We need a small turntable that collects filled jars at the end of a packing line, so one person can pack them without stopping the conveyor. Our customers are small food and cosmetics packers. They'd stand it on a bench beside the conveyor, and we expect to sell about 300 a year. Jars are 50 to 100 mm in diameter, 100 to 160 mm tall and up to 1.2 kg each. It should hold at least 15 of the biggest, so about 18 kg. Most belts run 440 to 470 mm above the bench, but some older lines sit at 290 to 315 mm, and I'd like one machine for both. The rim speed should adjust from about 2 to 12 m/min.

Keep it inside 700 mm along the conveyor by 600 mm across, not counting the cord, and under 28 kg so two people can lift it. People will lean a hand on the edge, say 200 N, and it mustn't tip or bend. The queue can push on the guides with 35 N. When something jams, the rim must not push with more than 100 N, and the drive has to survive it. It needs an emergency stop, and after a stop or a power cut it must wait for someone to press start.

Supply is 220 V, 50 Hz, single phase, through a normal earthed plug (CEE 7/7). Jars leak, so it gets spills and a daily wipe with detergent, but never a hose. IP22 is enough. I want parts and labour under €900 at that volume. How you make it and who you buy from is up to you.

**Design reasoning**

**What the jars ask for**

I start with the disc. Fifteen jars of 100 mm need room, and jars pushed in by a queue never pack perfectly. A 400 mm disc with guides just outside its rim has room for 12. At 500 mm, 15 jars cover 60% of the area, which a loose pack can manage. A 600 mm disc with the same guides would be 619 mm across, over the 600 mm limit. So the disc is 500 mm.

I take 20 kg as the full load. When the table is full, the disc slides under a standing pack. With a friction of 0.4 that is 0.4 × 20 × 9.81 = 78 N at a mean radius of 167 mm, or 13.1 N m. At 9 rpm this takes 12 W. The rim then runs at π × 0.5 × 9 = 14.1 m/min, above the 12 asked for.

For the hand I take 250 N at a radius of 225 mm, a tilt of 56 N m. That covers 200 N right at the rim, which is 50 N m.

**Carrying the disc without loading the gearbox**

The cheapest layout puts the disc straight on a gear motor's shaft. On a 15 mm shaft, 50 N m gives 151 MPa before the keyway is counted, and the gearhead's own small bearings would take the whole tilt. I give the disc its own spindle in two 6005 bearings, 33 mm between centres. The hand then puts 56 / 0.033 = 1.7 kN on each, against a static rating of about 5.9 kN. The gear motor hangs underneath and supplies torque only. A belt drive to one side would add pulleys and a tensioner for nothing.

The motor is a stock 25 W induction type with tachogenerator, 150:1 high-torque gearhead and panel speed controller. The gearhead's boss is ordered machined to 34 h7, so that the bearing housing can centre it. The gearhead is rated at 16 N m, above the 13.1 of a sliding pack. If something wedges the disc itself, the motor can put about 20 N m through the gears before it stalls, or 80 N at the rim. A slipping clutch would hold the gears to their rating, but it costs money and needs setting. I leave it out, which puts 1.25 times its rating on this gearhead for that moment. The thermal cut-out then drops the contactor. At 20 N m the 5 mm key bears on 15 × 2 mm: 2,670 N / 30 mm² = 89 MPa, where the spindle's stainless 303 yields at about 205 MPa.

The spindle is stainless 303, with a 68 mm flange in one piece. Six M5 screws clamp the hub on that flange, metal to metal. At 4 kN each they hold over 90 N m by friction, so the stall torque can't shift the joint. The flange rim is ground in the same holding as the bearing seats, so the disc runs true.

A solid 8 mm steel disc would weigh 12.4 kg. I use a 2 mm stainless disc (3.1 kg) on a 400 mm aluminium plate, 6 mm thick and windowed (about 1 kg). That saves over 8 kg, and without it I would miss the 28 kg limit. All screw heads sit 0.2 mm below the disc's face, so no jar catches on them.

**One box as frame, drip tray and enclosure**

A welded tube frame with cladding would work, but it means making two structures. The cost target decides this: a folded stainless cabinet, 400 mm square in 1.5 mm sheet, is both frame and enclosure. A 2 mm channel under the deck carries spindle and guides to the side walls. A 3 mm floor frame stiffens the box's lower edge and holds the legs. Gearhead, motor and tachogenerator reach 146 mm below the deck, which sets the box's height at 150 mm.

A square cabinet wide enough to carry the guide posts directly would be about 555 mm across. Its controls would then stand outside the rim, where every spill drips. I keep it at 400 mm, so the rim overhangs the front wall by 50 mm at the middle, and I carry the seven posts on an 8 mm aluminium ring with arms. A 40 N push on the upper rail puts 6.4 N m into an arm. At the bolt hole, where 29 × 8 mm is left, that is 21 MPa.

The box has no vents. It sheds 35 W over roughly 0.4 m² of deck and walls, and at 5 W/m²K that is a rise of about 18 K. The data sheets of motor and controller must still show that they may run in air that much warmer than the packing room. A sloping hood over start button, switch, fuse and controller throws off what runs down from the deck. The bottom cover has a foam gasket and five 5 mm drains.

For height, one set of long feet would need about 200 mm of bare M12 thread, which would sway. I use feet with 50 mm of travel and removable 153 mm rods. The disc stands at 430 to 480 mm with rods and at 277 to 327 mm without. The feet stand on a 340 mm square. A 200 N hand at the rim tips with 200 × 80 mm = 16 N m, and an empty 25 kg machine resists with 42 N m.

**Getting jars on, and keeping them up**

Two stainless rails, 32 × 2 mm, cover heights of 2 to 34 and 62 to 94 mm above the disc. Even the tallest jar's middle, at 80 mm, lies behind the upper one. The opening is 115 mm.

A fixed plate bridges conveyor and disc. Its hollow nose follows the rim at 3.5 mm, and it stands 3.5 mm above the disc, so that jars step down even when a hand on the far side tilts the rim up here. It is welded on a 10 mm bar whose ends sit in pockets in the entry posts, with ±1.5 mm of height setting.

**Making 300 a year**

This volume pays for no press tools or casting dies. Sheet parts are laser-cut, then folded or rolled where they need it. Housing, hub, spindle and posts are turned, then drilled or milled. The only dies are two cheap steel-rule ones for gaskets. Controls, contactor, terminals, bearings, seals and feet are catalogue parts.

Assembly starts with the welded cabinet. Then come the posts on their arm ring with the transfer plate, the spindle unit, and the gear motor from below. Controls and wiring follow, then hub, backing plate and disc, then the lower and the upper rail. After the electrical tests the cover goes on, and last the rods and feet.

**Check against the brief**

- Capacity: there is room for 15 jars of 100 mm, at 60% coverage, and the load is designed for 20 kg. Whether a queue packs them that well is to be tested.
- Jar sizes: met for the opening and rails. The plate has no side guides, so the conveyor's own must lead small jars on.
- Belt heights: met. Jars enter over the plate, 3.5 mm above the disc, so it suits belts at 433.5–483.5 and 280.5–330.5 mm.
- Rim speed: 14.1 m/min at the top. The controller's lower limit of 90 motor rpm gives 0.9 m/min. Both are to be tested under load. An induction motor on such a controller gives less torque when slowed, so its torque at 2 m/min (191 motor rpm) has to be compared with the 13.1 N m of a sliding pack before release. If it falls short, the drive must change.
- Footprint: met, 603 × 519 mm without the cord.
- Mass: met, about 25 kg by my sum of the pieces; to be weighed.
- Hand on the edge: met for tipping and bearings; how far the disc bends is to be tested. With half the load on one side I estimate that the rim rises 0.45 mm, or 0.7 with loose bearing seats. A hand opposite the entry tilts the disc over four times as hard (56 against 12.5 N m). With half the load on the hand's side as well, the rise is 0.45 × (56 + 12.5) / 12.5 = 2.5 mm, or 2.7 with the 0.25 mm that loose seats add at any load. Over a transfer plate only 0.8 mm above the disc, the rim would then stand 1.9 mm proud and hold jars back until the hand lifts. At 3.5 mm the plate clears my estimate by 0.8 mm. The rise is to be measured, and the plate's setting reaches 5 mm if it proves larger. Whether jars stay upright over this step is to be tested, also with a hand beside the entry, which lowers the rim there. Jars that circle along the rails reach 4 mm past the plate's nose and meet its corner, which stands 3.5 mm above the disc. Whether it turns them inward or holds them up is to be tested with a full table.
- Queue push: met at 40 N, as the arm's 21 MPa compares with a yield of about 240 MPa for 6061-T6.
- Jam: 80 N at the rim by calculation, to be tested. That the drive survives is missed: the stall puts 20 N m on a gearhead rated at 16. It needs one that is permitted to take 25 N m, which is what the allowed 100 N makes at the rim. That one may be larger, so its fit to motor and spindle and its room in deck and box have to be worked out. With an 18 mm shaft, for one, the keyway would leave 0.15 mm of the spindle at its circlip groove, so spindle and bearings would have to grow too. The 80 N leaves out the jolt of the rotor as it stops, so the test must measure the peak.
- Stop and restart: met. The contactor drops out and waits for the start button. There is no brake, so the disc stops by friction.
- Supply: met, 220 V through a CEE 7/7 plug.
- IP22: to be tested. The emergency stop stands outside the hood, and its head reaches past the disc's rim, so it relies on its own seal.
- Daily wipe: open. Stainless 304 takes common detergents, but strongly alkaline or acid ones attack the bare aluminium bottom cover and the anodised arm ring, housing, hub and backing plate. I have to ask which are used; if they are of that kind, these pieces need another material or coating.
- Cost: not costed. Parts and labour must be priced for 300 a year and set against the €900 before release. The cabinet as frame, the stock drive, the missing clutch and the lack of press tools serve it.
- Setting the plate: the bar has 0.1 mm of play in its pockets, so the plate must be held square while its screws are tightened.

The model that follows still has the weaker gearhead. I won't release the table for production until it is changed.

design.py (build123d, millimetres) builds the pieces and their assembly, and ends with product, the parts list, where each made piece names the folder of its shop programs. Its other words: bodies: what moves as one, the first standing still; joins: how the copies of a body hold; joints: a tree, each at 0 in the pose drawn; after: joints that move first; holds_by: the pair that keeps a setting, or hand, or load; couples: gears, screws, belts and cables; order: each copy with the way it comes from, and how far; show: about six seconds of the product at work; carries: the load of its use; yearly: how many are made in a year; spec: the ratings, loads, sizes and flows of such a product; drives: what moves each axis; tools: tool points with their payload; unit: two parts of one bought reducer or screw; harnesses: wires and cables with their ends, holds and runs, cut to length; tolerances: datums, sizes and fits that matter, by piece. Part 1 of 4:

FILE: design.py
"""Rotary accumulation table: a 500 mm stainless disc that a 25 W gear motor turns at up to 9 rpm."""

import math
from itertools import accumulate

from build123d import *


# Disc and backing plate
DISC_D = 500
DISC_T = 2
DISC_Z = 480  # the disc's face at its highest setting; jars enter higher by PLATE_RISE
DISC_TURN = 14
INNER_CIRCLE, INNER_SCREWS, INNER_START = 160, 6, 30
OUTER_CIRCLE, OUTER_SCREWS = 380, 8
DISC_SINK, DISC_HOLE = 10, 7.5  # countersink for DIN 965 M5, and the hole under it
BACKING_D, BACKING_T, BACKING_BORE = 400, 6, 82
BACKING_SINK = 6.5  # clears the screw heads
WINDOW_IN, WINDOW_OUT, WINDOW_R, SPOKE_W = 92, 180, 12, 25  # windows between eight spokes

# Posts, rails and arms
RAIL_ID, RAIL_T, RAIL_H = 515, 2, 32
RAIL_RISES = (18, 78)  # the rails' middles above the disc
RAIL_SINK, RAIL_HOLE = 8.5, 6  # countersink for DIN 965 M4, and the hole under it
ENTRY_W = 115  # between the rails' ends: passes a 110 mm container
POST_D, POST_L, POST_CHAMFER, POST_FLAT_CHAMFER = 20, 172, 1.5, 1
POST_FLAT, POST_FLAT_L = 8, 112  # the flat for the rails: from the axis, and down from the top
POST_SINK = 5.2  # clears the rail screws' heads
POST_RAIL_THREAD, POST_RAIL_DRILL = 10, 13  # M4
POST_FOOT_THREAD, POST_FOOT_DRILL = 18, 24  # M8
CORNER_POST_ANGLE = 56
ARM_W, ARM_NOSE = 38, 17  # the round end reaches so far beyond the post's axis
ARM_T, ARM_ROOT_R = 8, 8
ARM_RING_D, ARM_RING_PLAY = 210, 0.4  # the ring that joins the arms; its bore centres the bearing housing
ARM_CIRCLE, ARM_STUD_ANGLES = 175, (30, 150, 210, 330)  # all over the cross member

# Transfer plate and its bar
PLATE_W, PLATE_L, PLATE_T = 83, 65, 1.5
PLATE_GAP = 3.5  # to the disc's rim
PLATE_RISE = 3.5  # above the disc, whose rim rises here by up to 2.7 under a hand on the far side
LIP_L = 44
LIP_RELIEF_W, LIP_RELIEF_DEEP = 1.5, 3.8  # the brake wants the notches a sheet wide and past the bend
LIP_H = 12
BAR_D, BAR_OUT = 10, 1.5  # the bar lies outboard of the posts' axes, clear of the plate's nose
BAR_THREAD, BAR_DRILL = 14, 18  # M5
BAR_SET = 3  # slots in the entry posts set the plate's height to the disc's
BAR_FLATS, BAR_FLATS_L, BAR_PLAY = 8, 6.5, 0.1  # flats at its ends, let into the posts, keep the plate from tipping
POCKET_IN, POCKET_L = 4, 17  # for those ends: the floor from the post's axis, and the length
SPOT_D, SPOT_OUT = 11, 6  # the washer's seat round the slot, from the post's axis

# Cabinet
CABINET_W = 400
DECK_DROP = 85  # from the disc's face to the deck
CABINET_H, CABINET_T = 150, 1.5
CORNER_GAP, CORNER_RELIEF = 0.2, 4  # as folded; the corners are then TIG welded shut and ground
FLOOR_T = 3  # the walls stand on the floor frame
OPENING_W, OPENING_CORNER, OPENING_R = 360, 80, 10  # service opening; its cover passes between the feet
COVER_T, COVER_LAP = 2, 14  # aluminium, stiff enough not to drum under the motor
GASKET_T, GASKET_SQUEEZE = 3, 1  # closed-cell foam, on top of the cover's rim
COVER_SCREW_OUT, COVER_SCREW_SIDE = 187, 80
COVER_SPACER_D, GASKET_HOLE = 8, 7.5  # the screws tighten on spacers, which the gasket grips
DRAIN_D, DRAIN_OUT = 5, 130  # in the cover's middle and corners, none under a terminal
HOOD_DROP, HOOD_FLANGE, HOOD_REACH, HOOD_SLOPE = 4, 10, 28, 20  # drip hood over the controls: under the deck, down the wall, out from it, degrees
HOOD_SIDE, HOOD_R = 10, 6  # it reaches so far past the outer controls; its corners
MEMBER_W, MEMBER_H, MEMBER_T = 136, 28, 2  # cross member under the deck
MEMBER_GAP, MEMBER_NOTCH = 0.3, 5  # its flanges reach the side walls; its web stays clear of the deck's folds
DRIVE_PLAY = 1  # all round the gearhead, in deck and cross member

# Legs
LEG_OUT = 170
ROD_L, ROD_D, ROD_WALL = 153, 25, 1.2  # extension rod; without it the disc stands at 277 to 327
COLLAR_H, SPIGOT_D, SPIGOT_L = 5, 22.4, 12  # of the inserts
ROD_HEAD_H, ROD_SPIGOT_L, ROD_FLATS, ROD_FLATS_L = 13, 8, 22, 10  # of the stud ends, with flats for a 22 mm spanner
ROD_STUD_L, ROD_RELIEF_D, ROD_RELIEF_L = 17, 9.4, 4  # M12, relief to DIN 76
FLATS_PLAY = 0.2  # in the spanner
HEIGHT_DOWN = 50  # the feet screw in so far

# Spindle unit
BEARING_BORE, BEARING_D, BEARING_W, BEARING_SPLIT = 25, 47, 12, 32  # 6005-2RS
BALL_CIRCLE, BALL_D = 36, 6.35
BEARING_LOW, BEARING_GAP = 10, 21  # lower bearing above the deck, and the room between the two
BEARING_FLOAT = 0.2  # the upper outer ring is free under its circlip
HOUSING_D, HOUSING_FLANGE_D, HOUSING_FLANGE_T = 62, 148, 10
HOUSING_SEAT_D, HOUSING_SHOULDER_D = 46.995, 41  # one bore of 47 K7 for both bearings, as a one-sided load runs round their outer rings
HOUSING_RIM, HOUSING_GROOVE_W = 10, 1.85  # above the upper bearing: a groove to DIN 472, then the seal
PILOT_L = 5  # the bore of 34 H7 that centres the gearhead's boss
SEAL_BORE, SEAL_W, SEAL_WALL = 30, 7, 2  # DIN 3760 AS 30 x 47 x 7, which runs on the spindle's collar
SEAL_LIP_Z, SEAL_SPRING_D, SEAL_DUST_LIP = 5, 1, 0.6  # the edge from the air side; garter spring
ORING_BORE, ORING_CORD, ORING_CHAMFER = 143, 3, 4  # the flange's chamfer presses an O-ring onto the deck
HOUSING_CIRCLE, HOUSING_STUD_ANGLES = 120, (60, 120, 240, 300)
DECK_STUD_L, DECK_STUD_HOLE = 25, 8  # ISO 13918 PT M6, which passes the nut's nylon ring; the hole clears its flange
ROOT_R, EDGE = 3, 0.5  # root radius and edge break of the turned pieces
SEAT_D, SLIP_D, WAIST_D = 25.006, 24.98, 24.6  # k5 under the bearings, a lead at the tail, relieved between
SEAT_BAND, HOUSING_SEAT_BAND = [-0.004, 0.005], [-0.013, 0.012]  # the limits of 25 k5 and 47 K7, from the seats as drawn
SPINDLE_TAIL, SPINDLE_COLLAR_H = 3, 12
SPINDLE_SHOULDER_D, SEAL_LEAD_IN = 28, 2  # the collar's lower end, and the cone that opens the seal's lip
GROOVE_W = 1.3  # DIN 471 25 x 1.2
UNDERCUT_W, NECK_D = 2, 29.6  # the grinding wheel runs out at both ends of the collar
CENTRE_HOLE, CENTRE_MOUTH, CENTRE_DEPTH = 2, 4.25, 4  # DIN 332 A, for grinding between centres
SOCKET_DEPTH, CHIP_HOLE, CHIP_HOLE_Z = 30, 6, 21.5  # bore for the gearhead shaft, run-out of its keyway
SPACER_D, SPACER_BORE = 30, 25.2  # between the inner rings
GEAR_KEY, GEAR_KEY_SHAFT, GEAR_KEY_HUB, KEY_L = 5, 3, 2.3, 20  # DIN 6885 5 x 5: width, depth in shaft and in spindle, length

# Hub. It is centred on the spindle's ground flange and screwed down on it, metal to metal. Six M5 at 4 kN each
# carry 95 N m by friction, and keep the seat closed under a tilt of 240 N m.
DRIVER_D, DRIVER_T, DRIVER_PLAY = 68, 6, 0.03  # the spindle's flange, and its play in the hub's recess
DRIVER_CIRCLE, DRIVER_SCREWS = 54, 6  # M5
HUB_FLANGE_D, HUB_FLANGE_T = 178, 8
HUB_D, HUB_H, HUB_BORE, HUB_RECESS = 80, 13, 30, 4  # the boss stands in the backing plate's bore; depth of the recess under it
HUB_COUNTERBORE_D, HUB_COUNTERBORE_DEEP = 10, 5  # for ISO 4762 M5

# Gear motor of the 80 mm frame, with the high-torque gearhead
FRAME_W, FRAME_R, FRAME_CIRCLE = 80, 8, 94
GEARHEAD_L, GEAR_OFFSET, GEAR_RATIO = 51, 13, 150
GEAR_BOSS_D, GEAR_BOSS_H = 34, 6  # machined as a pilot, h7
GEAR_SHAFT_D, GEAR_SHAFT_PLAY, GEAR_SHAFT_L, GEAR_KEY_Z = 15, 0.02, 35, 18
SOCKET_D = 15.02  # F7, which takes up the shaft's run-out against the pilot
GEAR_WHEEL_D, GEAR_WHEEL_W, PINION_D, PINION_L = 18, 10, 7.5, 13
MOTOR_D, MOTOR_L, MOTOR_FLANGE_T, MOTOR_PILOT_D, MOTOR_PILOT_H = 79, 85, 8, 73, 2
ROTOR_D, ROTOR_L = 42, 36
TACHO_D, TACHO_L, LEAD_OUT_D, LEAD_OUT_H, LEAD_OUT_DROP = 46, 10, 12, 4, 70
DISC_RPM, GEAR_TORQUE, LOAD_KG, AMPS, COIL_AMPS = 9, 16, 20, 0.3, 0.02  # ratings
STALL_TORQUE = 20  # N m: the most that the motor puts through the gears, for the moment in which a jam stops it
LEAN = 250  # N: a hand that leans on the disc
PACK_FRICTION = 0.4  # glass, PET or cans on the dry disc, at most
PACK_TORQUE = round(PACK_FRICTION * 9.81 * LOAD_KG * DISC_D / 3)  # N mm, when the disc slides under a full load

# Places of the electric parts
PANEL_DROP = 77  # middle of the controls under the deck
STOP_X, START_X, SWITCH_X, FUSE_X, CONTROLLER_X = -125, -70, -10, 30, 80  # on the front wall, inside the rim's drip line; the stop stands out beyond the rails
PLUG_X, PLUG_Y = -90, -70
EARTH_X, EARTH_DROP = 10, 115  # inside the front wall; a second stud, for the cover's lead, stands in the middle of the left wall
COVER_STUD_X, COVER_STUD_D, COVER_STUD_L = -110, 4, 15  # the cover's self-clinching earth stud
PANEL_SEAL_T, PANEL_SEAL_SET = 1, 0.8  # rubber behind the rims of buttons, rockers and fuse holder: free, and squeezed
SPLASH_WALL, SPLASH_ROOM = 0.6, 7  # a rocker's splash cap: its skin, and its height inside
TERMINAL_PLATE_X, TERMINAL_PLATE_L, TERMINAL_PLATE_W, TERMINAL_PLATE_T = 104, 148, 170, 2
TERMINAL_PLATE_R = 4  # its corners
TONGUE_W, TONGUE_L = 42, 17  # at its rear left corner, for the cord clip
STANDOFF_PITCH_X, STANDOFF_PITCH_Y = 130, 80
LOOM_CLIP_AT, MOTOR_CLIP_AT, CAPACITOR_AT, CORD_CLIP_Y = (-40, 66), (-10, -62), (51, -71), -92  # from the terminal plate's middle, seen from below
TIE_XS, TIE_BRIDGE, TIE_SLOT_L, TIE_SLOT_W = (-65, 0), 5, 7, 3  # slots for cable ties in the cross member's front flange
BUTTON_HOLE, BUTTON_NOTCH_W, BUTTON_NOTCH = 22.3, 3.2, 24.1  # for 22 mm devices, to IEC 60947-5-1
LEGEND_D, LEGEND_T = 60, 0.5  # yellow disc behind the emergency stop
FUSE_D, FUSE_L = 5, 20  # IEC 60127
HOLDER_D, HOLDER_RIM_D, HOLDER_RIM_H, HOLDER_THREAD = 12, 15, 3, 10  # fuse holder, M12 x 1
HOLDER_BODY_D, HOLDER_DEPTH, HOLDER_TAB_X, HOLDER_TAB_W, HOLDER_TAB_L = 10.5, 24, 3.5, 4.8, 7
CAP_D, CAP_H, CAP_THREAD_D, CAP_THREAD_L = 12, 7, 8, 7
CAP_SEAL_SEAT = 10.6  # recess in the holder's rim for the cap's O-ring
PANEL_PLAY = 0.2  # of the holes for gland, fuse holder and weld nuts
STUD_FLANGE, STUD_FLANGE_H, STUD_L, EARTH_STUD_L = 1.5, 1, 10, 12  # ISO 13918 PT, whose flange is so much wider than the thread
WELD_NUT_FLATS, WELD_NUT_H, WELD_NUT_HOLE, WELD_NUT_PILOT = 9, 3.5, 6, 0.6  # DIN 929 M4
CLINCH_D, CLINCH_H, CLINCH_HOLE, CLINCH_SHANK = 7.9, 2, 5.4, 0.9  # self-clinching nut M4
RING_T = 0.8  # a ring terminal's tongue
CLIP_W, CLIP_T, CLIP_BEND, CLIP_HOLE, CLIP_REACH, CLIP_END = 10, 1.2, 1, 4.4, 8, 5  # nylon P-clips
CORD_CLIP_D, WIRE_CLIP_D = 7, 6

# Fasteners, by thread size
PITCH = {4: 0.7, 5: 0.8, 6: 1, 8: 1.25, 12: 1.75}  # coarse
TAP_DRILL = {4: 3.3, 5: 4.2, 6: 5, 8: 6.8, 12: 10.2}
CLEAR = {4: 4.5, 5: 5.5, 6: 6.6, 8: 9}  # ISO 273
CAP_HEAD = {5: (8.5, 4), 6: (10, 5), 8: (13, 6)}  # ISO 4762: head, key
PAN_HEAD = {4: (8, 3.1)}  # ISO 7045: head, height
SUNK_HEAD, SUNK_LAND = {4: 7.5, 5: 9}, 0.3  # DIN 965
NUT = {4: (7, 3.2), 6: (10, 5.2), 12: (18, 6)}  # ISO 4032, ISO 7040, ISO 4035: across flats, height
WASHER = {4: (4.3, 9, 0.8), 5: (5.3, 10, 1), 6: (6.4, 12, 1.6), 8: (8.4, 16, 1.6)}  # ISO 7089
SPRING_BORE, SPRING_D, SPRING_T, SPRING_SPLIT = 4.1, 7.6, 0.9, 0.3  # DIN 127 B M4, under the earth nuts
SERRATED_D, SERRATED_T, SERRATED_TEETH, SERRATED_CUT = 8, 0.5, 11, 1  # DIN 6798 A 4.3, which bites through the cover's oxide

# Speed controller
CONTROLLER_W, CONTROLLER_H, CONTROLLER_FRONT, CONTROLLER_R = 60, 100, 4, 4  # the front: width, height, thickness, corners
CONTROLLER_CUT_W, CONTROLLER_CUT_H, CONTROLLER_DEPTH = 52, 80, 90  # the box behind it
CONTROLLER_PLAY = 1  # of the cut-out
CONTROLLER_GASKET_T, CONTROLLER_GASKET_SET, CONTROLLER_GASKET_HOLE = 2, 1.7, 3.8  # soft rubber behind the front: free, squeezed, and the holes that hug the screws
CONTROLLER_HOLE, CONTROLLER_HY = 4.5, 90  # screw holes: diameter, apart
CONNECTOR_W, CONNECTOR_H, CONNECTOR_L, CONNECTOR_Y = 24, 14, 8, -26  # plug on its back
BOOT_D, BOOT_L = 8, 13  # where the lead leaves that plug
KNOB_Y, KNOB_TURN, KNOB_GAP = -14, 270, 0.2  # the knob's axis from the middle, its turn, its gap to the front
KNOB_SKIRT_D, KNOB_SKIRT_H, KNOB_D, KNOB_TOP_D, KNOB_H = 26, 2, 22, 20, 15.8  # its skirt, and its tapered grip
TICKS, TICK_CIRCLE, TICK_L, TICK_W, TICK_DEPTH = 11, 34, 4, 0.8, 0.3  # the speed scale and its pointer, engraved
RUN_Y, RUN_L, RUN_W, RUN_DEPTH = 25, 19, 13, 12  # run switch: its middle, and its body
RUN_RIM, RUN_RIM_H, RUN_ROCKER_H = 1, 1.5, 4  # its rim all round, and the raised end of its rocker
RUN_PANEL, RUN_LATCH, RUN_LATCH_W = 2, 0.8, 5  # the wall that it snaps into; reach and width of its latches
UNIT_PLAY = 0.1  # between the parts of a bought unit

# Mains switch
SWITCH_L, SWITCH_W, SWITCH_RIM = 32, 25, 2.2  # the rim, in front of the panel
SWITCH_CUT_L, SWITCH_CUT_W, SWITCH_PLAY = 30.2, 22.2, 0.3  # the cut-out, and the body's play in it
SWITCH_DEPTH = 17  # the body behind the panel's front, without the tabs
SWITCH_PANEL_MIN, SWITCH_PANEL_MAX = 0.8, 3  # thinnest and thickest panel, behind the splash cap's lip
SNAP_W, SNAP_L, SNAP_OUT = 10, 11, 0.6  # snap wedges: width, length, reach beyond the cut-out
ROCKER_L, ROCKER_W, ROCKER_T, ROCKER_WELL = 27.6, 20.2, 3.4, 5.7  # the rocker, and the depth of its well
PIVOT_D, PIVOT_L, SWITCH_TILT = 1.2, 21.3, 8  # its pivots, and its tilt to either side
TAB_T, SWITCH_TAB_W, SWITCH_TAB_L, TAB_HOLE = 0.8, 6.3, 9, 1.8  # push-on tabs to DIN 46244
SWITCH_TABS = [(0, -5.5), (0, 5.5), (10, -5.5), (10, 5.5)]

# Emergency stop
STOP_D, STOP_BARREL = 22, 13  # threaded body in the hole, and its length
STOP_COLLAR, STOP_COLLAR_H = 29.5, 11  # collar diameter and height
STOP_HEAD, STOP_HEAD_H, STOP_RISE = 40, 19, 39  # mushroom head: diameter, height, its top above the panel
STOP_STEM, STOP_STEM_IN, STOP_TRAVEL = 18, 0.8, 5  # the head's stem, its length in the collar, its travel to the latch
STOP_NUT, STOP_NUT_H = 29, 6  # fixing ring diameter and height
RING_GRIPS, RING_GRIP_D = 12, 2.5  # notches of a fixing ring, for its spanner
STOP_COUPLING_T, STOP_DEEP = 6, 47  # coupling on the body's end, and the whole depth behind the collar
STOP_BLOCKS, STOP_BLOCK_PITCH, STOP_BLOCK_W, STOP_BLOCK_L = 2, 10, 9.7, 38  # contact blocks side by side
BUTTON_MOUTH, BUTTON_MOUTH_L, STOP_WIRE_Z = 4.5, 6, -39  # where the wires go in
STOP_SCREW, STOP_SCREW_PITCH = 6.5, 28  # shafts of the terminal screws, turned from behind
MOULDED_R = 1.5  # rounded edges of the moulded parts

# Start button
START_D = 22  # threaded barrel in the hole
START_BARREL = 18  # its length behind the bezel
START_BEZEL, START_BEZEL_H = 29.5, 11  # bezel diameter and height
START_KEY_W, START_KEY_H, START_KEY_L = 3, 1.2, 1.6  # key for the hole's notch
START_CAP, START_CAP_H = 22.5, 5.8  # green cap, flush with the bezel
START_TRAVEL = 4  # of the cap
START_NUT, START_NUT_H = 28, 5  # fixing ring diameter and height
START_COUPLING_W, START_COUPLING_L = 30, 40  # collar that clips over the barrel's end
START_COUPLING_T, START_COUPLING_LAP = 10, 4  # its thickness, and how far it laps
START_DEEP = 52  # depth behind the bezel
START_BLOCK_W, START_BLOCK_L, START_BLOCK_X = 9.6, 38, -10  # contact block, and its middle
START_SCREW, START_SCREW_PITCH = 6.5, 26  # shafts of the terminal screws, turned from behind
START_WIRE_Z = -44  # where the wires go in
START_LEGEND_W, START_LEGEND_H = 30, 45  # blank plate under the bezel

# Cord gland M16
GLAND_D = 16  # entry thread, major diameter
GLAND_TL = 8  # length of the entry thread, from the hexagon
GLAND_RING = 1  # sealing ring under the hexagon, squeezed
GLAND_S = 19  # spanner size of body and dome nut
GLAND_H = 23  # height above the panel, tightened
GLAND_HEX = 5.5  # top of the body's hexagon above the panel
GLAND_NECK = 16.1  # neck inside the dome nut
GLAND_SEAL = 13.2  # outside of the seal
GLAND_CMAX = 10  # thickest cable
GLAND_NS = 22  # spanner size of the locknut
GLAND_NT = 5  # thickness of the locknut

# Plug CEE 7/7
PLUG_D = 39.5  # largest diameter
PLUG_NOSE = 36.8  # diameter of the part that enters the socket
PLUG_DEEP = 17.5  # how far it enters the socket's recess
PLUG_PIN = 4.8  # pin diameter
PLUG_PIN_L = 19  # pin length
PLUG_APART = 19  # pins, centre to centre
PLUG_EARTH_Y = 10  # hole for a French socket's earth pin, from the middle
PLUG_SLOT = 9  # width of the two channels for the socket's earth clips
PLUG_FLOOR = 15.2  # floor of those channels, from the middle
PLUG_BODY = 38  # length of the body behind its face
PLUG_GRIP = [22, 15]  # width and thickness at the cord's end
PLUG_SLEEVE = 24  # length of the bend relief
PLUG_RINGS = 5  # ribs of the bend relief
PLUG_CORD = 6.8  # cord diameter

# Mounting rail 35 x 7.5 to IEC 60715
DIN_L = 146  # length
DIN_W, DIN_BASE, DIN_H, DIN_T = 35, 27, 7.5, 1  # over the flanges, over the base, height, sheet
DIN_SLOTS, DIN_SLOT_L, DIN_SLOT_W, DIN_SLOT_PITCH = 5, 18, 5.2, 25  # for its screws
DIN_BACK, DIN_LIPS, DIN_PLAY = 2, 32, 0.2  # a device's back above the plate, the room between its lips, their play

# Terminal blocks 2.5 mm2; heights are from the plate
BLOCK_W, BLOCK_L, BLOCK_H = 5.2, 47.7, 47.5  # along the rail, across it, height
BLOCK_NOSE, BLOCK_SHOULDER = 41, 35  # length of the raised middle, height of the shoulders
BLOCK_WIRE_Z = 24  # where the wires go in
BLOCK_MOUTH_W, BLOCK_MOUTH_H = 3.8, 5  # takes a ferrule's collar
BLOCK_SHAFT, BLOCK_SCREW_PITCH = 3.8, 33  # screwdriver shafts: diameter, apart
BLOCK_SCREW, BLOCK_SCREW_L, BLOCK_HEAD, BLOCK_HEAD_H = 2.5, 8, 3.4, 4  # clamp screws, above their cages
CAGE_W, CAGE_L, CAGE_H, CAGE_WALL = 3.5, 7, 8, 0.5  # clamping cage
CURRENT_BAR_T = 1.2  # joins the two cages
EARTH_FOOT_T, EARTH_LEG_W = 3, 8  # an earth block's foot bears on the rail's flanges
END_PLATE_W = 2  # closes a block's open side, and parts one circuit from the next
END_STOP_W, END_STOP_L, END_STOP_H, END_STOP_NOSE, END_STOP_SHOULDER = 6, 44, 35, 33, 18  # holds the row
SUPPLY_POLES = ("PE", "N", "L")  # from left to right; the contactor follows, then
DRIVE_GROUPS = (("1",), ("2", "3"), ("4", "5", "E"), ("6", "7", "8", "9", "10"))  # coil, controller's supply, tachogenerator and earth, windings
EARTH_POLES = ("PE", "E")
WIRE_IN, SCREW_SUNK, SCREW_SLOT = 9, 3, 1  # depth of a clamp's mouth and of its screw's head; the head's slot

# Contactor
CONTACTOR_W, CONTACTOR_L, CONTACTOR_H = 45, 58, 59  # along the rail, across it, height from the plate
CONTACTOR_NOSE, CONTACTOR_SHOULDER = 32, 48  # length of the raised middle, height of the shoulders
CONTACTOR_WIRE_Z = 36  # where the wires go in
CONTACTOR_PITCH = 8.5  # of the clamps
CONTACTOR_TWIN = 1.5  # each clamp takes a wire at either side of its screw
CONTACTOR_SCREW, CONTACTOR_SCREW_Y = 6.5, 23  # shafts of the clamp screws: diameter, from the middle
LINE_CLAMPS, LOAD_CLAMPS = ("1", "3", "5", "13", "A1"), ("2", "4", "6", "14", "A2")  # at the front and at the rear

# Run capacitor
CAPACITOR_L = 37  # case length
CAPACITOR_H = 26  # case height, from the closed side to the leads' side
CAPACITOR_T = 15  # case thickness
CAPACITOR_EAR = 11  # length of the ear
CAPACITOR_EAR_T = 2.5  # thickness of the ear
CAPACITOR_HOLE = 4.3  # screw hole in the ear
CAPACITOR_HX = 24.5  # from the middle of the case to the hole

# Standoff
STANDOFF_M = 4  # thread, major diameter
STANDOFF_L = 40  # length
STANDOFF_AF = 7  # width across flats
STANDOFF_DEPTH = 10  # thread depth from each end

# Levelling foot
FOOT_M = 12  # thread diameter, M
FOOT_PITCH = 1.75  # thread pitch
FOOT_STUD = 80  # length of thread above the hexagon
FOOT_D = 60  # base diameter
FOOT_H = 31  # height from the floor to the hexagon's top
FOOT_RIM = 4.4  # height of the base's rim
FOOT_AF = 17  # hexagon for the spanner, across flats
FOOT_HEX = 7  # height of the hexagon
FOOT_BALL = 16  # ball diameter
FOOT_PAD = 3  # thickness of the rubber pad under the base

# Circlip DIN 471
CIRCLIP_T = 1.2  # ring thickness
CIRCLIP_LUG = 4.4  # height of the lugs, across the ring
CIRCLIP_B = 3  # ring's width opposite the gap
CIRCLIP_HOLE = 2  # plier holes
CIRCLIP_WIDE = 4  # width of a lug, along the ring
CIRCLIP_GROOVE = 23.9  # groove diameter
CIRCLIP_GAP = 4.2  # gap between the lugs, fitted

# Circlip DIN 472
BORE_CLIP_T = 1.75  # ring thickness
BORE_CLIP_LUG = 6.4  # height of the lugs, across the ring
BORE_CLIP_B = 4.4  # ring's width opposite the gap
BORE_CLIP_HOLE = 2.5  # plier holes
BORE_CLIP_GROOVE = 49.5  # groove diameter
BORE_CLIP_GAP = 7.3  # gap between the lugs, fitted

# Sizes that follow
DECK_Z = DISC_Z - DECK_DROP
FLOOR_Z = DECK_Z - CABINET_H
WALL_H = CABINET_H - FLOOR_T
PANEL_Z = DECK_Z - PANEL_DROP
WEB_Z = DECK_Z - CABINET_T - MEMBER_T  # underside of the cross member's web
WALL_IN = CABINET_W / 2 - CABINET_T
MEMBER_L = 2 * (WALL_IN - MEMBER_GAP)
COVER_Z = FLOOR_Z - GASKET_T + GASKET_SQUEEZE - COVER_T
POST_Z = DECK_Z + ARM_T
POST_R = RAIL_ID / 2 + RAIL_T + POST_FLAT
POST_RAIL_ZS = [DISC_Z + rise - POST_Z for rise in RAIL_RISES]
ENTRY_POST_Y = (ENTRY_W + POST_D) / 2
ENTRY_POST_ANGLE = math.degrees(math.asin(ENTRY_POST_Y / POST_R))
RAIL_ARC = 360 - 2 * math.degrees(math.asin(ENTRY_W / RAIL_ID))
ENTRY_ANGLES = (180 + ENTRY_POST_ANGLE, 180 - ENTRY_POST_ANGLE)  # front, rear
POST_ANGLES = (CORNER_POST_ANGLE, 180 - CORNER_POST_ANGLE, 180 + CORNER_POST_ANGLE, 360 - CORNER_POST_ANGLE, 0, *ENTRY_ANGLES)
BAR_X = -POST_R * math.cos(math.radians(ENTRY_POST_ANGLE)) - BAR_OUT
BAR_Z = DISC_Z + PLATE_RISE - PLATE_T - BAR_D / 2
BAR_L = 2 * (ENTRY_POST_Y - POCKET_IN)
PLATE_R = DISC_D / 2 + PLATE_GAP
LIP_END = BAR_X - BAR_D / 2 + PLATE_R  # the lips butt against the bar
ROD_Z = FLOOR_Z - COLLAR_H - ROD_L  # lower end of the extension rods
TUBE_L = ROD_L - COLLAR_H - ROD_HEAD_H
BEARING_HIGH = BEARING_LOW + BEARING_W + BEARING_GAP
BEARING_TOP = BEARING_HIGH + BEARING_W
HOUSING_H = BEARING_TOP + HOUSING_RIM
HOUSING_GROOVE_Z = BEARING_TOP + BEARING_FLOAT
ORING_Z = DECK_Z + (HOUSING_FLANGE_D + ARM_RING_PLAY - ORING_BORE - ORING_CORD) / 2
SPINDLE_Z = DECK_Z + BEARING_LOW - SPINDLE_TAIL
SPINDLE_COLLAR_Z = SPINDLE_TAIL + 2 * BEARING_W + BEARING_GAP
DRIVER_Z = SPINDLE_COLLAR_Z + SPINDLE_COLLAR_H
SEAL_LAND = (SPINDLE_COLLAR_Z + SEAL_LEAD_IN, DRIVER_Z - UNDERCUT_W)
SPINDLE_L = DRIVER_Z + DRIVER_T
BACKING_Z = DISC_Z - DISC_T - BACKING_T
HUB_Z = BACKING_Z - HUB_FLANGE_T
MOTOR_Z = DECK_Z - GEARHEAD_L
TERMINAL_Z = WEB_Z - STUD_FLANGE_H - STANDOFF_L - TERMINAL_PLATE_T  # underside of the terminal plate
TIE_DROP = MEMBER_H - TIE_BRIDGE - TIE_SLOT_W / 2  # of the slots, under the cross member's top
DRIVE_POLES = sum(DRIVE_GROUPS, ())


def terminal_groups(groups):
    """The widths of terminal blocks in groups, each closed by an end plate."""
    widths = {}
    for group in groups:
        widths.update(dict.fromkeys(group, BLOCK_W))
        widths[f"{group[-1]} plate"] = END_PLATE_W
    return widths


ROW = {  # what stands on the mounting rail, with its width
    "left stop": END_STOP_W, **terminal_groups([pole] for pole in SUPPLY_POLES),
    "contactor": CONTACTOR_W, **terminal_groups(DRIVE_GROUPS), "right stop": END_STOP_W,
}
ROW_X = {name: end - (ROW[name] + sum(ROW.values())) / 2 for name, end in zip(ROW, accumulate(ROW.values()))}
ROW_PIECES = {
    "Terminal block": [pole for pole in SUPPLY_POLES + DRIVE_POLES if pole not in EARTH_POLES],
    "Earth block": EARTH_POLES, "Contactor": ["contactor"],
    "End plate": [name for name in ROW if name.endswith("plate")], "End stop": ["left stop", "right stop"],
}
CONTACTOR_XS = [(k - len(LINE_CLAMPS) // 2) * CONTACTOR_PITCH for k in range(len(LINE_CLAMPS))]
GLAND_X = TERMINAL_PLATE_X + round(ROW_X["N"])  # on the rear wall, in line with the supply terminals
HOOD_LEFT, HOOD_RIGHT = START_X - START_LEGEND_W / 2 - HOOD_SIDE, CONTROLLER_X + CONTROLLER_W / 2 + HOOD_SIDE
HOOD_L = HOOD_RIGHT - HOOD_LEFT
HOOD_ROOF = HOOD_REACH / math.cos(math.radians(HOOD_SLOPE))
BUTTON_GRIP = CABINET_T + LEGEND_T  # between a button's collar and its nut, without the seal
CLIP_GRIP = 2 * CLIP_T + 0.2  # over both legs

UP = (Align.CENTER, Align.CENTER, Align.MIN)
DOWN = (Align.CENTER, Align.CENTER, Align.MAX)


def polar(radius, angle):
    return radius * math.cos(math.radians(angle)), radius * math.sin(math.radians(angle))


# Hole patterns, about the table's axis
INNER_HOLES = [polar(INNER_CIRCLE / 2, INNER_START + k * 360 / INNER_SCREWS) for k in range(INNER_SCREWS)]
OUTER_HOLES = [polar(OUTER_CIRCLE / 2, k * 360 / OUTER_SCREWS) for k in range(OUTER_SCREWS)]
DRIVER_HOLES = [polar(DRIVER_CIRCLE / 2, k * 360 / DRIVER_SCREWS) for k in range(DRIVER_SCREWS)]
HOUSING_HOLES = [polar(HOUSING_CIRCLE / 2, a) for a in HOUSING_STUD_ANGLES]
FRAME_HOLES = [polar(FRAME_CIRCLE / 2, 45 + 90 * k) for k in range(4)]
MOTOR_HOLES = [(x - GEAR_OFFSET, y) for x, y in FRAME_HOLES]
ARM_HOLES = [polar(ARM_CIRCLE / 2, a) for a in ARM_STUD_ANGLES]
POST_HOLES = [polar(POST_R, a) for a in POST_ANGLES]
CORNERS = [(1, 1), (-1, 1), (-1, -1), (1, -1)]
LEGS = [(i * LEG_OUT, j * LEG_OUT) for i, j in CORNERS]
COVER_HOLES = [(i * x, j * y) for i, j in CORNERS for x, y in ((COVER_SCREW_OUT, COVER_SCREW_SIDE), (COVER_SCREW_SIDE, COVER_SCREW_OUT))]
DRAIN_HOLES = [(0, 0), *[(i * DRAIN_OUT, j * DRAIN_OUT) for i, j in CORNERS]]
# and about the terminal plate's middle, seen from below
STANDOFF_HOLES = [(i * STANDOFF_PITCH_X / 2, j * STANDOFF_PITCH_Y / 2) for i, j in CORNERS]
DIN_HOLES = [(i * (DIN_SLOTS // 2) * DIN_SLOT_PITCH, 0) for i in (-1, 1)]
CORD_CLIP = Pos(GLAND_X - TERMINAL_PLATE_X, CORD_CLIP_Y)
LOOM_CLIP, MOTOR_CLIP = Pos(*LOOM_CLIP_AT) * Rot(0, 0, 90), Pos(*MOTOR_CLIP_AT) * Rot(0, 0, -90)
CLIP_HOLES = [tuple((clip * Pos(d / 2 + CLIP_REACH, 0)).position)[:2] for clip, d in ((CORD_CLIP, CORD_CLIP_D), (LOOM_CLIP, WIRE_CLIP_D), (MOTOR_CLIP, WIRE_CLIP_D))]
CAPACITOR_EAR_HOLE = (CAPACITOR_AT[0] - CAPACITOR_HX, CAPACITOR_AT[1])
CLINCH_HOLES = [*DIN_HOLES, CAPACITOR_EAR_HOLE, *CLIP_HOLES]


# Features that several pieces share


def tapped_hole(d, thread, drill, mouth):
    """What drill, tap and countersink take from a blind hole, from z = 0 downward."""
    core = TAP_DRILL[d] / 2
    with BuildPart() as hole:
        with BuildSketch(Plane.XZ):
            Polygon((0, 0), (0, -drill - 0.6 * core), (core, -drill), (core, -thread), (d / 2, -thread), (d / 2, (d - mouth) / 2), (mouth / 2, 0), align=None)
        revolve(axis=Axis.Z)
    return hole.part


def channel(width, height, t):
    """The section of a sheet with both edges folded down, at an inside radius of one thickness. Its top lies on y = 0."""
    with BuildSketch() as section:
        with Locations((0, -height)):
            RectangleRounded(width, 2 * height, 2 * t)
            RectangleRounded(width - 2 * t, 2 * (height - t), t, mode=Mode.SUBTRACT)
            Rectangle(width, height, align=(Align.CENTER, Align.MAX), mode=Mode.SUBTRACT)
    return section.sketch


def drive_window():
    """The gearhead reaches through deck and cross member to its seat on the bearing housing."""
    with BuildSketch() as window, Locations((-GEAR_OFFSET, 0)):
        RectangleRounded(FRAME_W + 2 * DRIVE_PLAY, FRAME_W + 2 * DRIVE_PLAY, FRAME_R + DRIVE_PLAY)
    return window.sketch


def octagon(width, corner, radius):
    """A square with its corners cut off, clear of the legs."""
    with BuildSketch() as outline:
        Rectangle(width, width)
        chamfer(outline.vertices(), corner)
        fillet(outline.vertices(), radius)
    return outline.sketch


def corners_at(sketch, *points):
    return [v for v in sketch.vertices() if any(math.dist((v.X, v.Y), p) < 0.001 for p in points)]


# Turntable


def make_disc():
    with BuildPart() as disc:
        Cylinder(DISC_D / 2, DISC_T, align=UP)
        with Locations(Plane.XY.offset(DISC_T)), Locations(*INNER_HOLES, *OUTER_HOLES):
            CounterSinkHole(DISC_HOLE / 2, DISC_SINK / 2, counter_sink_angle=90)
    return disc.part


def make_backing_plate():
    with BuildPart() as plate:
        with BuildSketch():
            Circle(BACKING_D / 2)
            Circle(BACKING_BORE / 2, mode=Mode.SUBTRACT)
        extrude(amount=BACKING_T)
        with BuildSketch() as windows:  # a spoke runs to each outer screw
            Circle(WINDOW_OUT)
            Circle(WINDOW_IN, mode=Mode.SUBTRACT)
            with PolarLocations(BACKING_D / 4, OUTER_SCREWS):
                Rectangle(BACKING_D / 2, SPOKE_W, mode=Mode.SUBTRACT)
            fillet(windows.vertices(), WINDOW_R)
        extrude(amount=BACKING_T, mode=Mode.SUBTRACT)
        with Locations(Plane.XY.offset(BACKING_T)):
            with Locations(*INNER_HOLES):  # the inner screws pass through to the hub
                Hole(BACKING_SINK / 2)
            with Locations(*OUTER_HOLES):  # M5
                CounterSinkHole(5 / 2, BACKING_SINK / 2, counter_sink_angle=90)
    return plate.part


def make_hub():
    """The underside lies on z = 0; the floor of its recess seats on the spindle's flange."""
    bore, recess, boss, rim = HUB_BORE / 2, DRIVER_D / 2, HUB_D / 2, HUB_FLANGE_D / 2
    with BuildPart() as hub:
        with BuildSketch(Plane.XZ) as section:
            Polygon(
                (bore, HUB_RECESS), (recess, HUB_RECESS), (recess, 0), (rim, 0), (rim, HUB_FLANGE_T), (boss, HUB_FLANGE_T),
                (boss, HUB_H), (bore, HUB_H), align=None,
            )
            fillet(corners_at(section, (boss, HUB_FLANGE_T)), EDGE)
            chamfer(corners_at(section, (bore, HUB_RECESS), (recess, 0), (rim, 0), (rim, HUB_FLANGE_T), (boss, HUB_H)), EDGE)
        revolve(axis=Axis.Z)
        with Locations(Plane.XY.offset(HUB_H)), Locations(*DRIVER_HOLES):
            CounterBoreHole(CLEAR[5] / 2, HUB_COUNTERBORE_D / 2, HUB_COUNTERBORE_DEEP)
        with Locations(*INNER_HOLES):  # M5
            Hole(5 / 2)
    return hub.part


def make_spindle():
    seat, waist, slip, collar, groove = SEAT_D / 2, WAIST_D / 2, SLIP_D / 2, SEAL_BORE / 2, CIRCLIP_GROOVE / 2
    bore, shoulder, lead_in = SOCKET_D / 2, SPINDLE_SHOULDER_D / 2, EDGE / math.tan(math.radians(30))
    neck, driver = NECK_D / 2, (DRIVER_D - DRIVER_PLAY) / 2
    clip, low, high, under = SPINDLE_TAIL - GROOVE_W, SPINDLE_TAIL + BEARING_W, SPINDLE_COLLAR_Z - BEARING_W, SPINDLE_COLLAR_Z - UNDERCUT_W
    with BuildPart() as spindle:
        with BuildSketch(Plane.XZ) as section:
            Polygon(
                (bore, lead_in), (bore + EDGE, 0), (slip, 0), (slip, clip), (groove, clip), (groove, SPINDLE_TAIL), (seat, SPINDLE_TAIL),
                (seat, low), (waist, low + 1), (waist, high - 1), (seat, high), (seat, under), (waist, under), (waist, SPINDLE_COLLAR_Z),
                (shoulder, SPINDLE_COLLAR_Z), *[(collar, z) for z in SEAL_LAND], (neck, SEAL_LAND[1]), (neck, DRIVER_Z),
                (driver, DRIVER_Z), (driver, SPINDLE_L), (0, SPINDLE_L), (0, SOCKET_DEPTH + 0.6 * bore), (bore, SOCKET_DEPTH), align=None,
            )
            chamfer(corners_at(section, (slip, 0)), EDGE / 2)
            chamfer(corners_at(section, (driver, DRIVER_Z), (driver, SPINDLE_L)), EDGE)
        revolve(axis=Axis.Z)
        with Locations((0, 0, SPINDLE_L)):
            CounterSinkHole(CENTRE_HOLE / 2, CENTRE_MOUTH / 2, depth=CENTRE_DEPTH, counter_sink_angle=60)
        with Locations(Plane.XY.offset(SPINDLE_L)), Locations(*DRIVER_HOLES):  # M5
            Hole(5 / 2)
        with BuildSketch(Plane.YZ), Locations((0, CHIP_HOLE_Z)):  # the slotting tool runs out here
            Circle(CHIP_HOLE / 2)
        extrude(amount=BEARING_BORE, mode=Mode.SUBTRACT)
        Box(GEAR_SHAFT_D / 2 + GEAR_KEY_HUB, GEAR_KEY, CHIP_HOLE_Z, align=(Align.MIN, Align.CENTER, Align.MIN), mode=Mode.SUBTRACT)  # keyway for the gearhead
    return spindle.part


def make_bearing_spacer():
    with BuildPart() as sleeve:
        Cylinder(SPACER_D / 2, BEARING_GAP, align=UP)
        Hole(SPACER_BORE / 2)
        chamfer(sleeve.edges().filter_by(GeomType.CIRCLE), EDGE / 2)
    return sleeve.part


def make_bearing_housing():
    """The lower bearing stands on the shoulder; the upper one floats under a circlip. The gearhead is centred and seated underneath."""
    seat, groove, shoulder = HOUSING_SEAT_D / 2, BORE_CLIP_GROOVE / 2, HOUSING_SHOULDER_D / 2
    pilot, rim, body, clip = GEAR_BOSS_D / 2, HOUSING_FLANGE_D / 2, HOUSING_D / 2, HOUSING_GROOVE_Z + HOUSING_GROOVE_W
    with BuildPart() as housing:
        with BuildSketch(Plane.XZ) as section:
            Polygon(
                (pilot, 0), (rim, 0), (rim, HOUSING_FLANGE_T), (body, HOUSING_FLANGE_T),
                (body, HOUSING_H), (seat, HOUSING_H), (seat, clip), (groove, clip), (groove, HOUSING_GROOVE_Z), (seat, HOUSING_GROOVE_Z),
                (seat, BEARING_LOW), (shoulder, BEARING_LOW), (shoulder, PILOT_L), (pilot, PILOT_L), align=None,
            )
            fillet(corners_at(section, (body, HOUSING_FLANGE_T)), ROOT_R)
            chamfer(corners_at(section, (pilot, 0), (rim, HOUSING_FLANGE_T), (body, HOUSING_H), (seat, HOUSING_H)), EDGE)
            chamfer(corners_at(section, (rim, 0)), ORING_CHAMFER)
        revolve(axis=Axis.Z)
        with Locations(*HOUSING_HOLES):
            Hole(DECK_STUD_HOLE / 2)
        with Locations(*MOTOR_HOLES):  # M6, for the gear motor's through-bolts
            Hole(6 / 2)
    return housing.part


# Guard


def make_rail():
    with BuildPart() as rail:
        with BuildSketch(Plane.XZ.rotated((0, 0, -RAIL_ARC / 2))), Locations(((RAIL_ID + RAIL_T) / 2, 0)):
            Rectangle(RAIL_T, RAIL_H)
        revolve(axis=Axis.Z, revolution_arc=RAIL_ARC)
        with Locations(*[Rot(0, 0, a) * Location((RAIL_ID / 2, 0, 0), (0, -90, 0)) for a in POST_ANGLES]):
            CounterSinkHole(RAIL_HOLE / 2, RAIL_SINK / 2, depth=2 * RAIL_T, counter_sink_angle=90)
    return rail.part


def make_post():
    """The flat faces -x."""
    rail_hole = tapped_hole(4, POST_RAIL_THREAD, POST_RAIL_DRILL, POST_SINK)
    foot_hole = tapped_hole(8, POST_FOOT_THREAD, POST_FOOT_DRILL, CLEAR[8])
    with BuildPart() as post:
        Cylinder(POST_D / 2, POST_L, align=UP)
        chamfer(post.edges().sort_by(Axis.Z)[-1], POST_CHAMFER)
        chamfer(post.edges().sort_by(Axis.Z)[0], EDGE)
        with Locations((-POST_FLAT, 0, POST_L)):
            Box(POST_D, POST_D, POST_FLAT_L, align=(Align.MAX, Align.CENTER, Align.MAX), mode=Mode.SUBTRACT)
        with BuildSketch(Plane.XZ), Locations((-POST_FLAT, POST_L)):  # chamfer along the flat's upper edge
            RegularPolygon(POST_FLAT_CHAMFER, 4)
        extrude(amount=POST_D, both=True, mode=Mode.SUBTRACT)
        with Locations(*[Location((-POST_FLAT, 0, z), (0, -90, 0)) for z in POST_RAIL_ZS]):
            add(rail_hole, mode=Mode.SUBTRACT)
        add(foot_hole, rotation=(180, 0, 0), mode=Mode.SUBTRACT)
    return post.part

def make_front_entry_post():
    plain = make_post()
    across = Plane(origin=(*polar(BAR_OUT, 180 - ENTRY_ANGLES[0]), BAR_Z - POST_Z), x_dir=(0, 0, 1), z_dir=(*polar(1, 90 - ENTRY_ANGLES[0]), 0))  # toward the other entry post
    with BuildPart() as post:
        add(plain)
        with BuildSketch(across.offset(POCKET_IN)):  # takes the bar's flats
            SlotOverall(POCKET_L, BAR_FLATS)
        extrude(amount=POST_D, mode=Mode.SUBTRACT)
        with BuildSketch(across.offset(-SPOT_OUT)):  # the washer's seat
            SlotCenterToCenter(BAR_SET, SPOT_D)
        extrude(amount=-POST_D, mode=Mode.SUBTRACT)
        with BuildSketch(across):
            SlotCenterToCenter(BAR_SET, CLEAR[5])
        extrude(amount=POST_D, both=True, mode=Mode.SUBTRACT)
    return post.part


def make_rear_entry_post():
    front = make_front_entry_post()
    with BuildPart() as post:
        mirror(front, about=Plane.XZ)
    return post.part


def make_arm_ring():
    """Seven arms on one ring, which lead a push on a post to the walls and the cross member, past the thin deck."""
    reach = POST_R + ARM_NOSE
    with BuildPart() as arms:
        with BuildSketch() as outline:
            Circle(ARM_RING_D / 2)
            with Locations(*[Rot(0, 0, a) * Pos(reach / 2, 0) for a in POST_ANGLES]):
                SlotOverall(reach, ARM_W)
            fillet(outline.vertices().group_by(SortBy.DISTANCE)[0], ARM_ROOT_R)
        extrude(amount=ARM_T)
        Hole((HOUSING_FLANGE_D + ARM_RING_PLAY) / 2)
        with Locations(*POST_HOLES):
            Hole(CLEAR[8] / 2)
        with Locations(*ARM_HOLES):
            Hole(DECK_STUD_HOLE / 2)
    return arms.part


def plate_outline():
    """The flat of the transfer plate, with the middle of the hollow nose at the origin."""
    with BuildSketch() as outline:
        Rectangle(2 * PLATE_L, PLATE_W)
        with Locations((PLATE_R, 0)):
            Circle(PLATE_R, mode=Mode.SUBTRACT)
        with Locations((LIP_END - LIP_L / 2, 0)):
            with GridLocations(0, PLATE_W, 1, 2):  # the bends take these strips
                Rectangle(LIP_L, 4 * PLATE_T, mode=Mode.SUBTRACT)
            with GridLocations(LIP_L + LIP_RELIEF_W, PLATE_W, 2, 2):  # bend reliefs
                SlotOverall(2 * LIP_RELIEF_DEEP, LIP_RELIEF_W, rotation=90, mode=Mode.SUBTRACT)
    return outline.sketch


def make_transfer_plate():
    """The top face lies on z = 0."""
    with BuildPart() as plate:
        extrude(plate_outline(), amount=-PLATE_T)
        extrude(Plane.YZ.offset(LIP_END) * channel(PLATE_W, LIP_H, PLATE_T), amount=-LIP_L)
    return plate.part


def make_plate_bar():
    hole = tapped_hole(5, BAR_THREAD, BAR_DRILL, CLEAR[5])
    with BuildPart() as bar:
        Cylinder(BAR_D / 2, BAR_L)
        chamfer(bar.edges().filter_by(GeomType.CIRCLE), EDGE)
        with Locations((0, 0, BAR_L / 2), Location((0, 0, -BAR_L / 2), (180, 0, 0))):
            add(hole, mode=Mode.SUBTRACT)
            with GridLocations(BAR_FLATS - BAR_PLAY + BAR_D, 0, 2, 1):
                Box(BAR_D, BAR_D, BAR_FLATS_L, align=DOWN, mode=Mode.SUBTRACT)
    return bar.part


# Cabinet


def front_holes():
    """For the controls. Here and on the other walls, the deck's top lies on y = 0."""
    with BuildSketch() as holes:
        with Locations((FUSE_X, -PANEL_DROP)):
            Circle((HOLDER_D + PANEL_PLAY) / 2)
        with Locations((SWITCH_X, -PANEL_DROP)):
            Rectangle(SWITCH_CUT_W, SWITCH_CUT_L)
        with Locations((STOP_X, -PANEL_DROP), (START_X, -PANEL_DROP)):
            Circle(BUTTON_HOLE / 2)
            Rectangle(BUTTON_NOTCH_W, BUTTON_NOTCH - BUTTON_HOLE / 2, align=(Align.CENTER, Align.MIN))
        with Locations((CONTROLLER_X, -PANEL_DROP)):
            Rectangle(CONTROLLER_CUT_W + CONTROLLER_PLAY, CONTROLLER_CUT_H + CONTROLLER_PLAY)
            with GridLocations(0, CONTROLLER_HY, 1, 2):
                Circle(WELD_NUT_HOLE / 2)
    return holes.sketch


def rear_holes():
    with BuildSketch() as holes, Locations((GLAND_X, -PANEL_DROP)):
        Circle((GLAND_D + PANEL_PLAY) / 2)
    return holes.sketch


def make_cabinet():
    """Deck and four walls, folded from one blank, without vents: the metal sheds the drive's 35 W. The deck's top lies on z = 0."""
    half, fold = CABINET_W / 2, CABINET_W / 2 - CORNER_RELIEF
    section = channel(CABINET_W, WALL_H, CABINET_T)
    with BuildPart() as cabinet:
        extrude(Plane.XZ * section, amount=fold, both=True)
        extrude(Plane.YZ * section, amount=fold, both=True)
        with BuildSketch(Plane.XY.offset(-CORNER_RELIEF)):  # front and rear lap over the sides' edges
            with GridLocations(0, CABINET_W - CABINET_T, 1, 2):
                Rectangle(CABINET_W, CABINET_T)
            with GridLocations(CABINET_W - CABINET_T, 0, 2, 1):
                Rectangle(CABINET_T, 2 * (WALL_IN - CORNER_GAP))
        extrude(amount=CORNER_RELIEF - WALL_H)
        extrude(drive_window(), amount=-CABINET_T, mode=Mode.SUBTRACT)
        extrude(Plane.XZ.offset(half) * front_holes(), amount=-CABINET_T, mode=Mode.SUBTRACT)
        extrude(Plane.XZ.offset(-half) * rear_holes(), amount=CABINET_T, mode=Mode.SUBTRACT)
    return cabinet.part


def make_floor_frame():
    with BuildPart() as frame:
        with BuildSketch():
            Rectangle(CABINET_W, CABINET_W)
            add(octagon(OPENING_W, OPENING_CORNER, OPENING_R), mode=Mode.SUBTRACT)
        extrude(amount=FLOOR_T)
        with Locations(*LEGS):
            Hole(ROD_D / 2 - ROD_WALL)
        with Locations(*COVER_HOLES):
            Hole(WELD_NUT_HOLE / 2)
    return frame.part


def cover_outline(hole):
    with BuildSketch() as outline:
        add(octagon(OPENING_W + 2 * COVER_LAP, OPENING_CORNER + COVER_LAP, OPENING_R))
        with Locations(*COVER_HOLES):
            Circle(hole / 2, mode=Mode.SUBTRACT)
    return outline.sketch


def make_service_cover():
    with BuildPart() as cover:
        extrude(cover_outline(CLEAR[4]), amount=COVER_T)
        with Locations(*DRAIN_HOLES):
            Hole(DRAIN_D / 2)
        with Locations((COVER_STUD_X, 0)):
            Hole(COVER_STUD_D / 2)
    return cover.part


def make_cover_gasket():
    with BuildPart() as gasket:
        extrude(cover_outline(GASKET_HOLE), amount=GASKET_T)
        extrude(octagon(OPENING_W, OPENING_CORNER, OPENING_R), amount=GASKET_T, mode=Mode.SUBTRACT)
    return gasket.part


def make_drip_hood():
    """It throws what runs off the deck clear of the controls. The wall lies on y = 0, the flange's top edge on z = 0."""
    (out, down), (ahead, up) = polar(HOOD_ROOF, 180 + HOOD_SLOPE), polar(CABINET_T, 90 + HOOD_SLOPE)
    heel, tip = (0, -HOOD_FLANGE), (out, down - HOOD_FLANGE)
    throat = (-CABINET_T, CABINET_T * math.tan(math.radians(45 - HOOD_SLOPE / 2)) - HOOD_FLANGE)
    with BuildPart() as hood:
        with BuildSketch(Plane.YZ) as section:
            Polygon((0, 0), (-CABINET_T, 0), throat, (tip[0] + ahead, tip[1] + up), tip, heel, align=None)
            fillet(corners_at(section, heel), 2 * CABINET_T)
            fillet(corners_at(section, throat), CABINET_T)
        extrude(amount=HOOD_L / 2, both=True)
        fillet(hood.faces().sort_by(Axis.Y)[0].edges().sort_by(SortBy.LENGTH)[:2], HOOD_R)
    return hood.part


def make_controller_gasket():
    with BuildPart() as gasket:
        with BuildSketch():
            RectangleRounded(CONTROLLER_W, CONTROLLER_H, CONTROLLER_R)
            Rectangle(CONTROLLER_CUT_W, CONTROLLER_CUT_H, mode=Mode.SUBTRACT)
        extrude(amount=CONTROLLER_GASKET_T)
        with GridLocations(0, CONTROLLER_HY, 1, 2):
            Hole(CONTROLLER_GASKET_HOLE / 2)
    return gasket.part


def make_cross_member():
    """A channel from wall to wall under the deck, which carries spindle and arms. Its top lies on z = 0."""
    with BuildPart() as member:
        extrude(Plane.YZ * channel(MEMBER_W, MEMBER_H, MEMBER_T), amount=MEMBER_L / 2, both=True)
        with GridLocations(MEMBER_L, 0, 2, 1):
            Box(2 * MEMBER_NOTCH, MEMBER_W, 2 * MEMBER_NOTCH, mode=Mode.SUBTRACT)
        extrude(drive_window(), amount=-MEMBER_T, mode=Mode.SUBTRACT)
        with BuildSketch(Plane.XZ.offset(MEMBER_W / 2)), Locations(*[(x, -TIE_DROP) for x in TIE_XS]):
            SlotOverall(TIE_SLOT_L, TIE_SLOT_W)
        extrude(amount=-MEMBER_T, mode=Mode.SUBTRACT)
    return member.part


def make_terminal_plate():
    """The parts stand on z = 0."""
    with BuildPart() as plate:
        with BuildSketch() as outline:
            Rectangle(TERMINAL_PLATE_L, TERMINAL_PLATE_W)
            with Locations((-TERMINAL_PLATE_L / 2, -TERMINAL_PLATE_W / 2)):
                Rectangle(TONGUE_W, TONGUE_L, align=(Align.MIN, Align.MAX))
            fillet(outline.vertices(), TERMINAL_PLATE_R)
        extrude(amount=-TERMINAL_PLATE_T)
        with Locations(*STANDOFF_HOLES):
            Hole(CLEAR[4] / 2)
        with Locations(*CLINCH_HOLES):
            Hole(CLINCH_HOLE / 2)
    return plate.part


# Legs


def make_threaded_insert():
    """M12; welded into the floor frame, and into the lower end of each extension rod."""
    with BuildPart() as insert:
        Cylinder(ROD_D / 2, COLLAR_H, align=UP)
        Cylinder(SPIGOT_D / 2, COLLAR_H + SPIGOT_L, align=UP)
        Hole(12 / 2)
        ends = insert.edges().filter_by(GeomType.CIRCLE).group_by(Axis.Z)
        chamfer(ends[0] + ends[-1], EDGE)
    return insert.part


def make_extension_tube():
    with BuildPart() as tube:
        Cylinder(ROD_D / 2, TUBE_L, align=UP)
        Hole(ROD_D / 2 - ROD_WALL)
    return tube.part
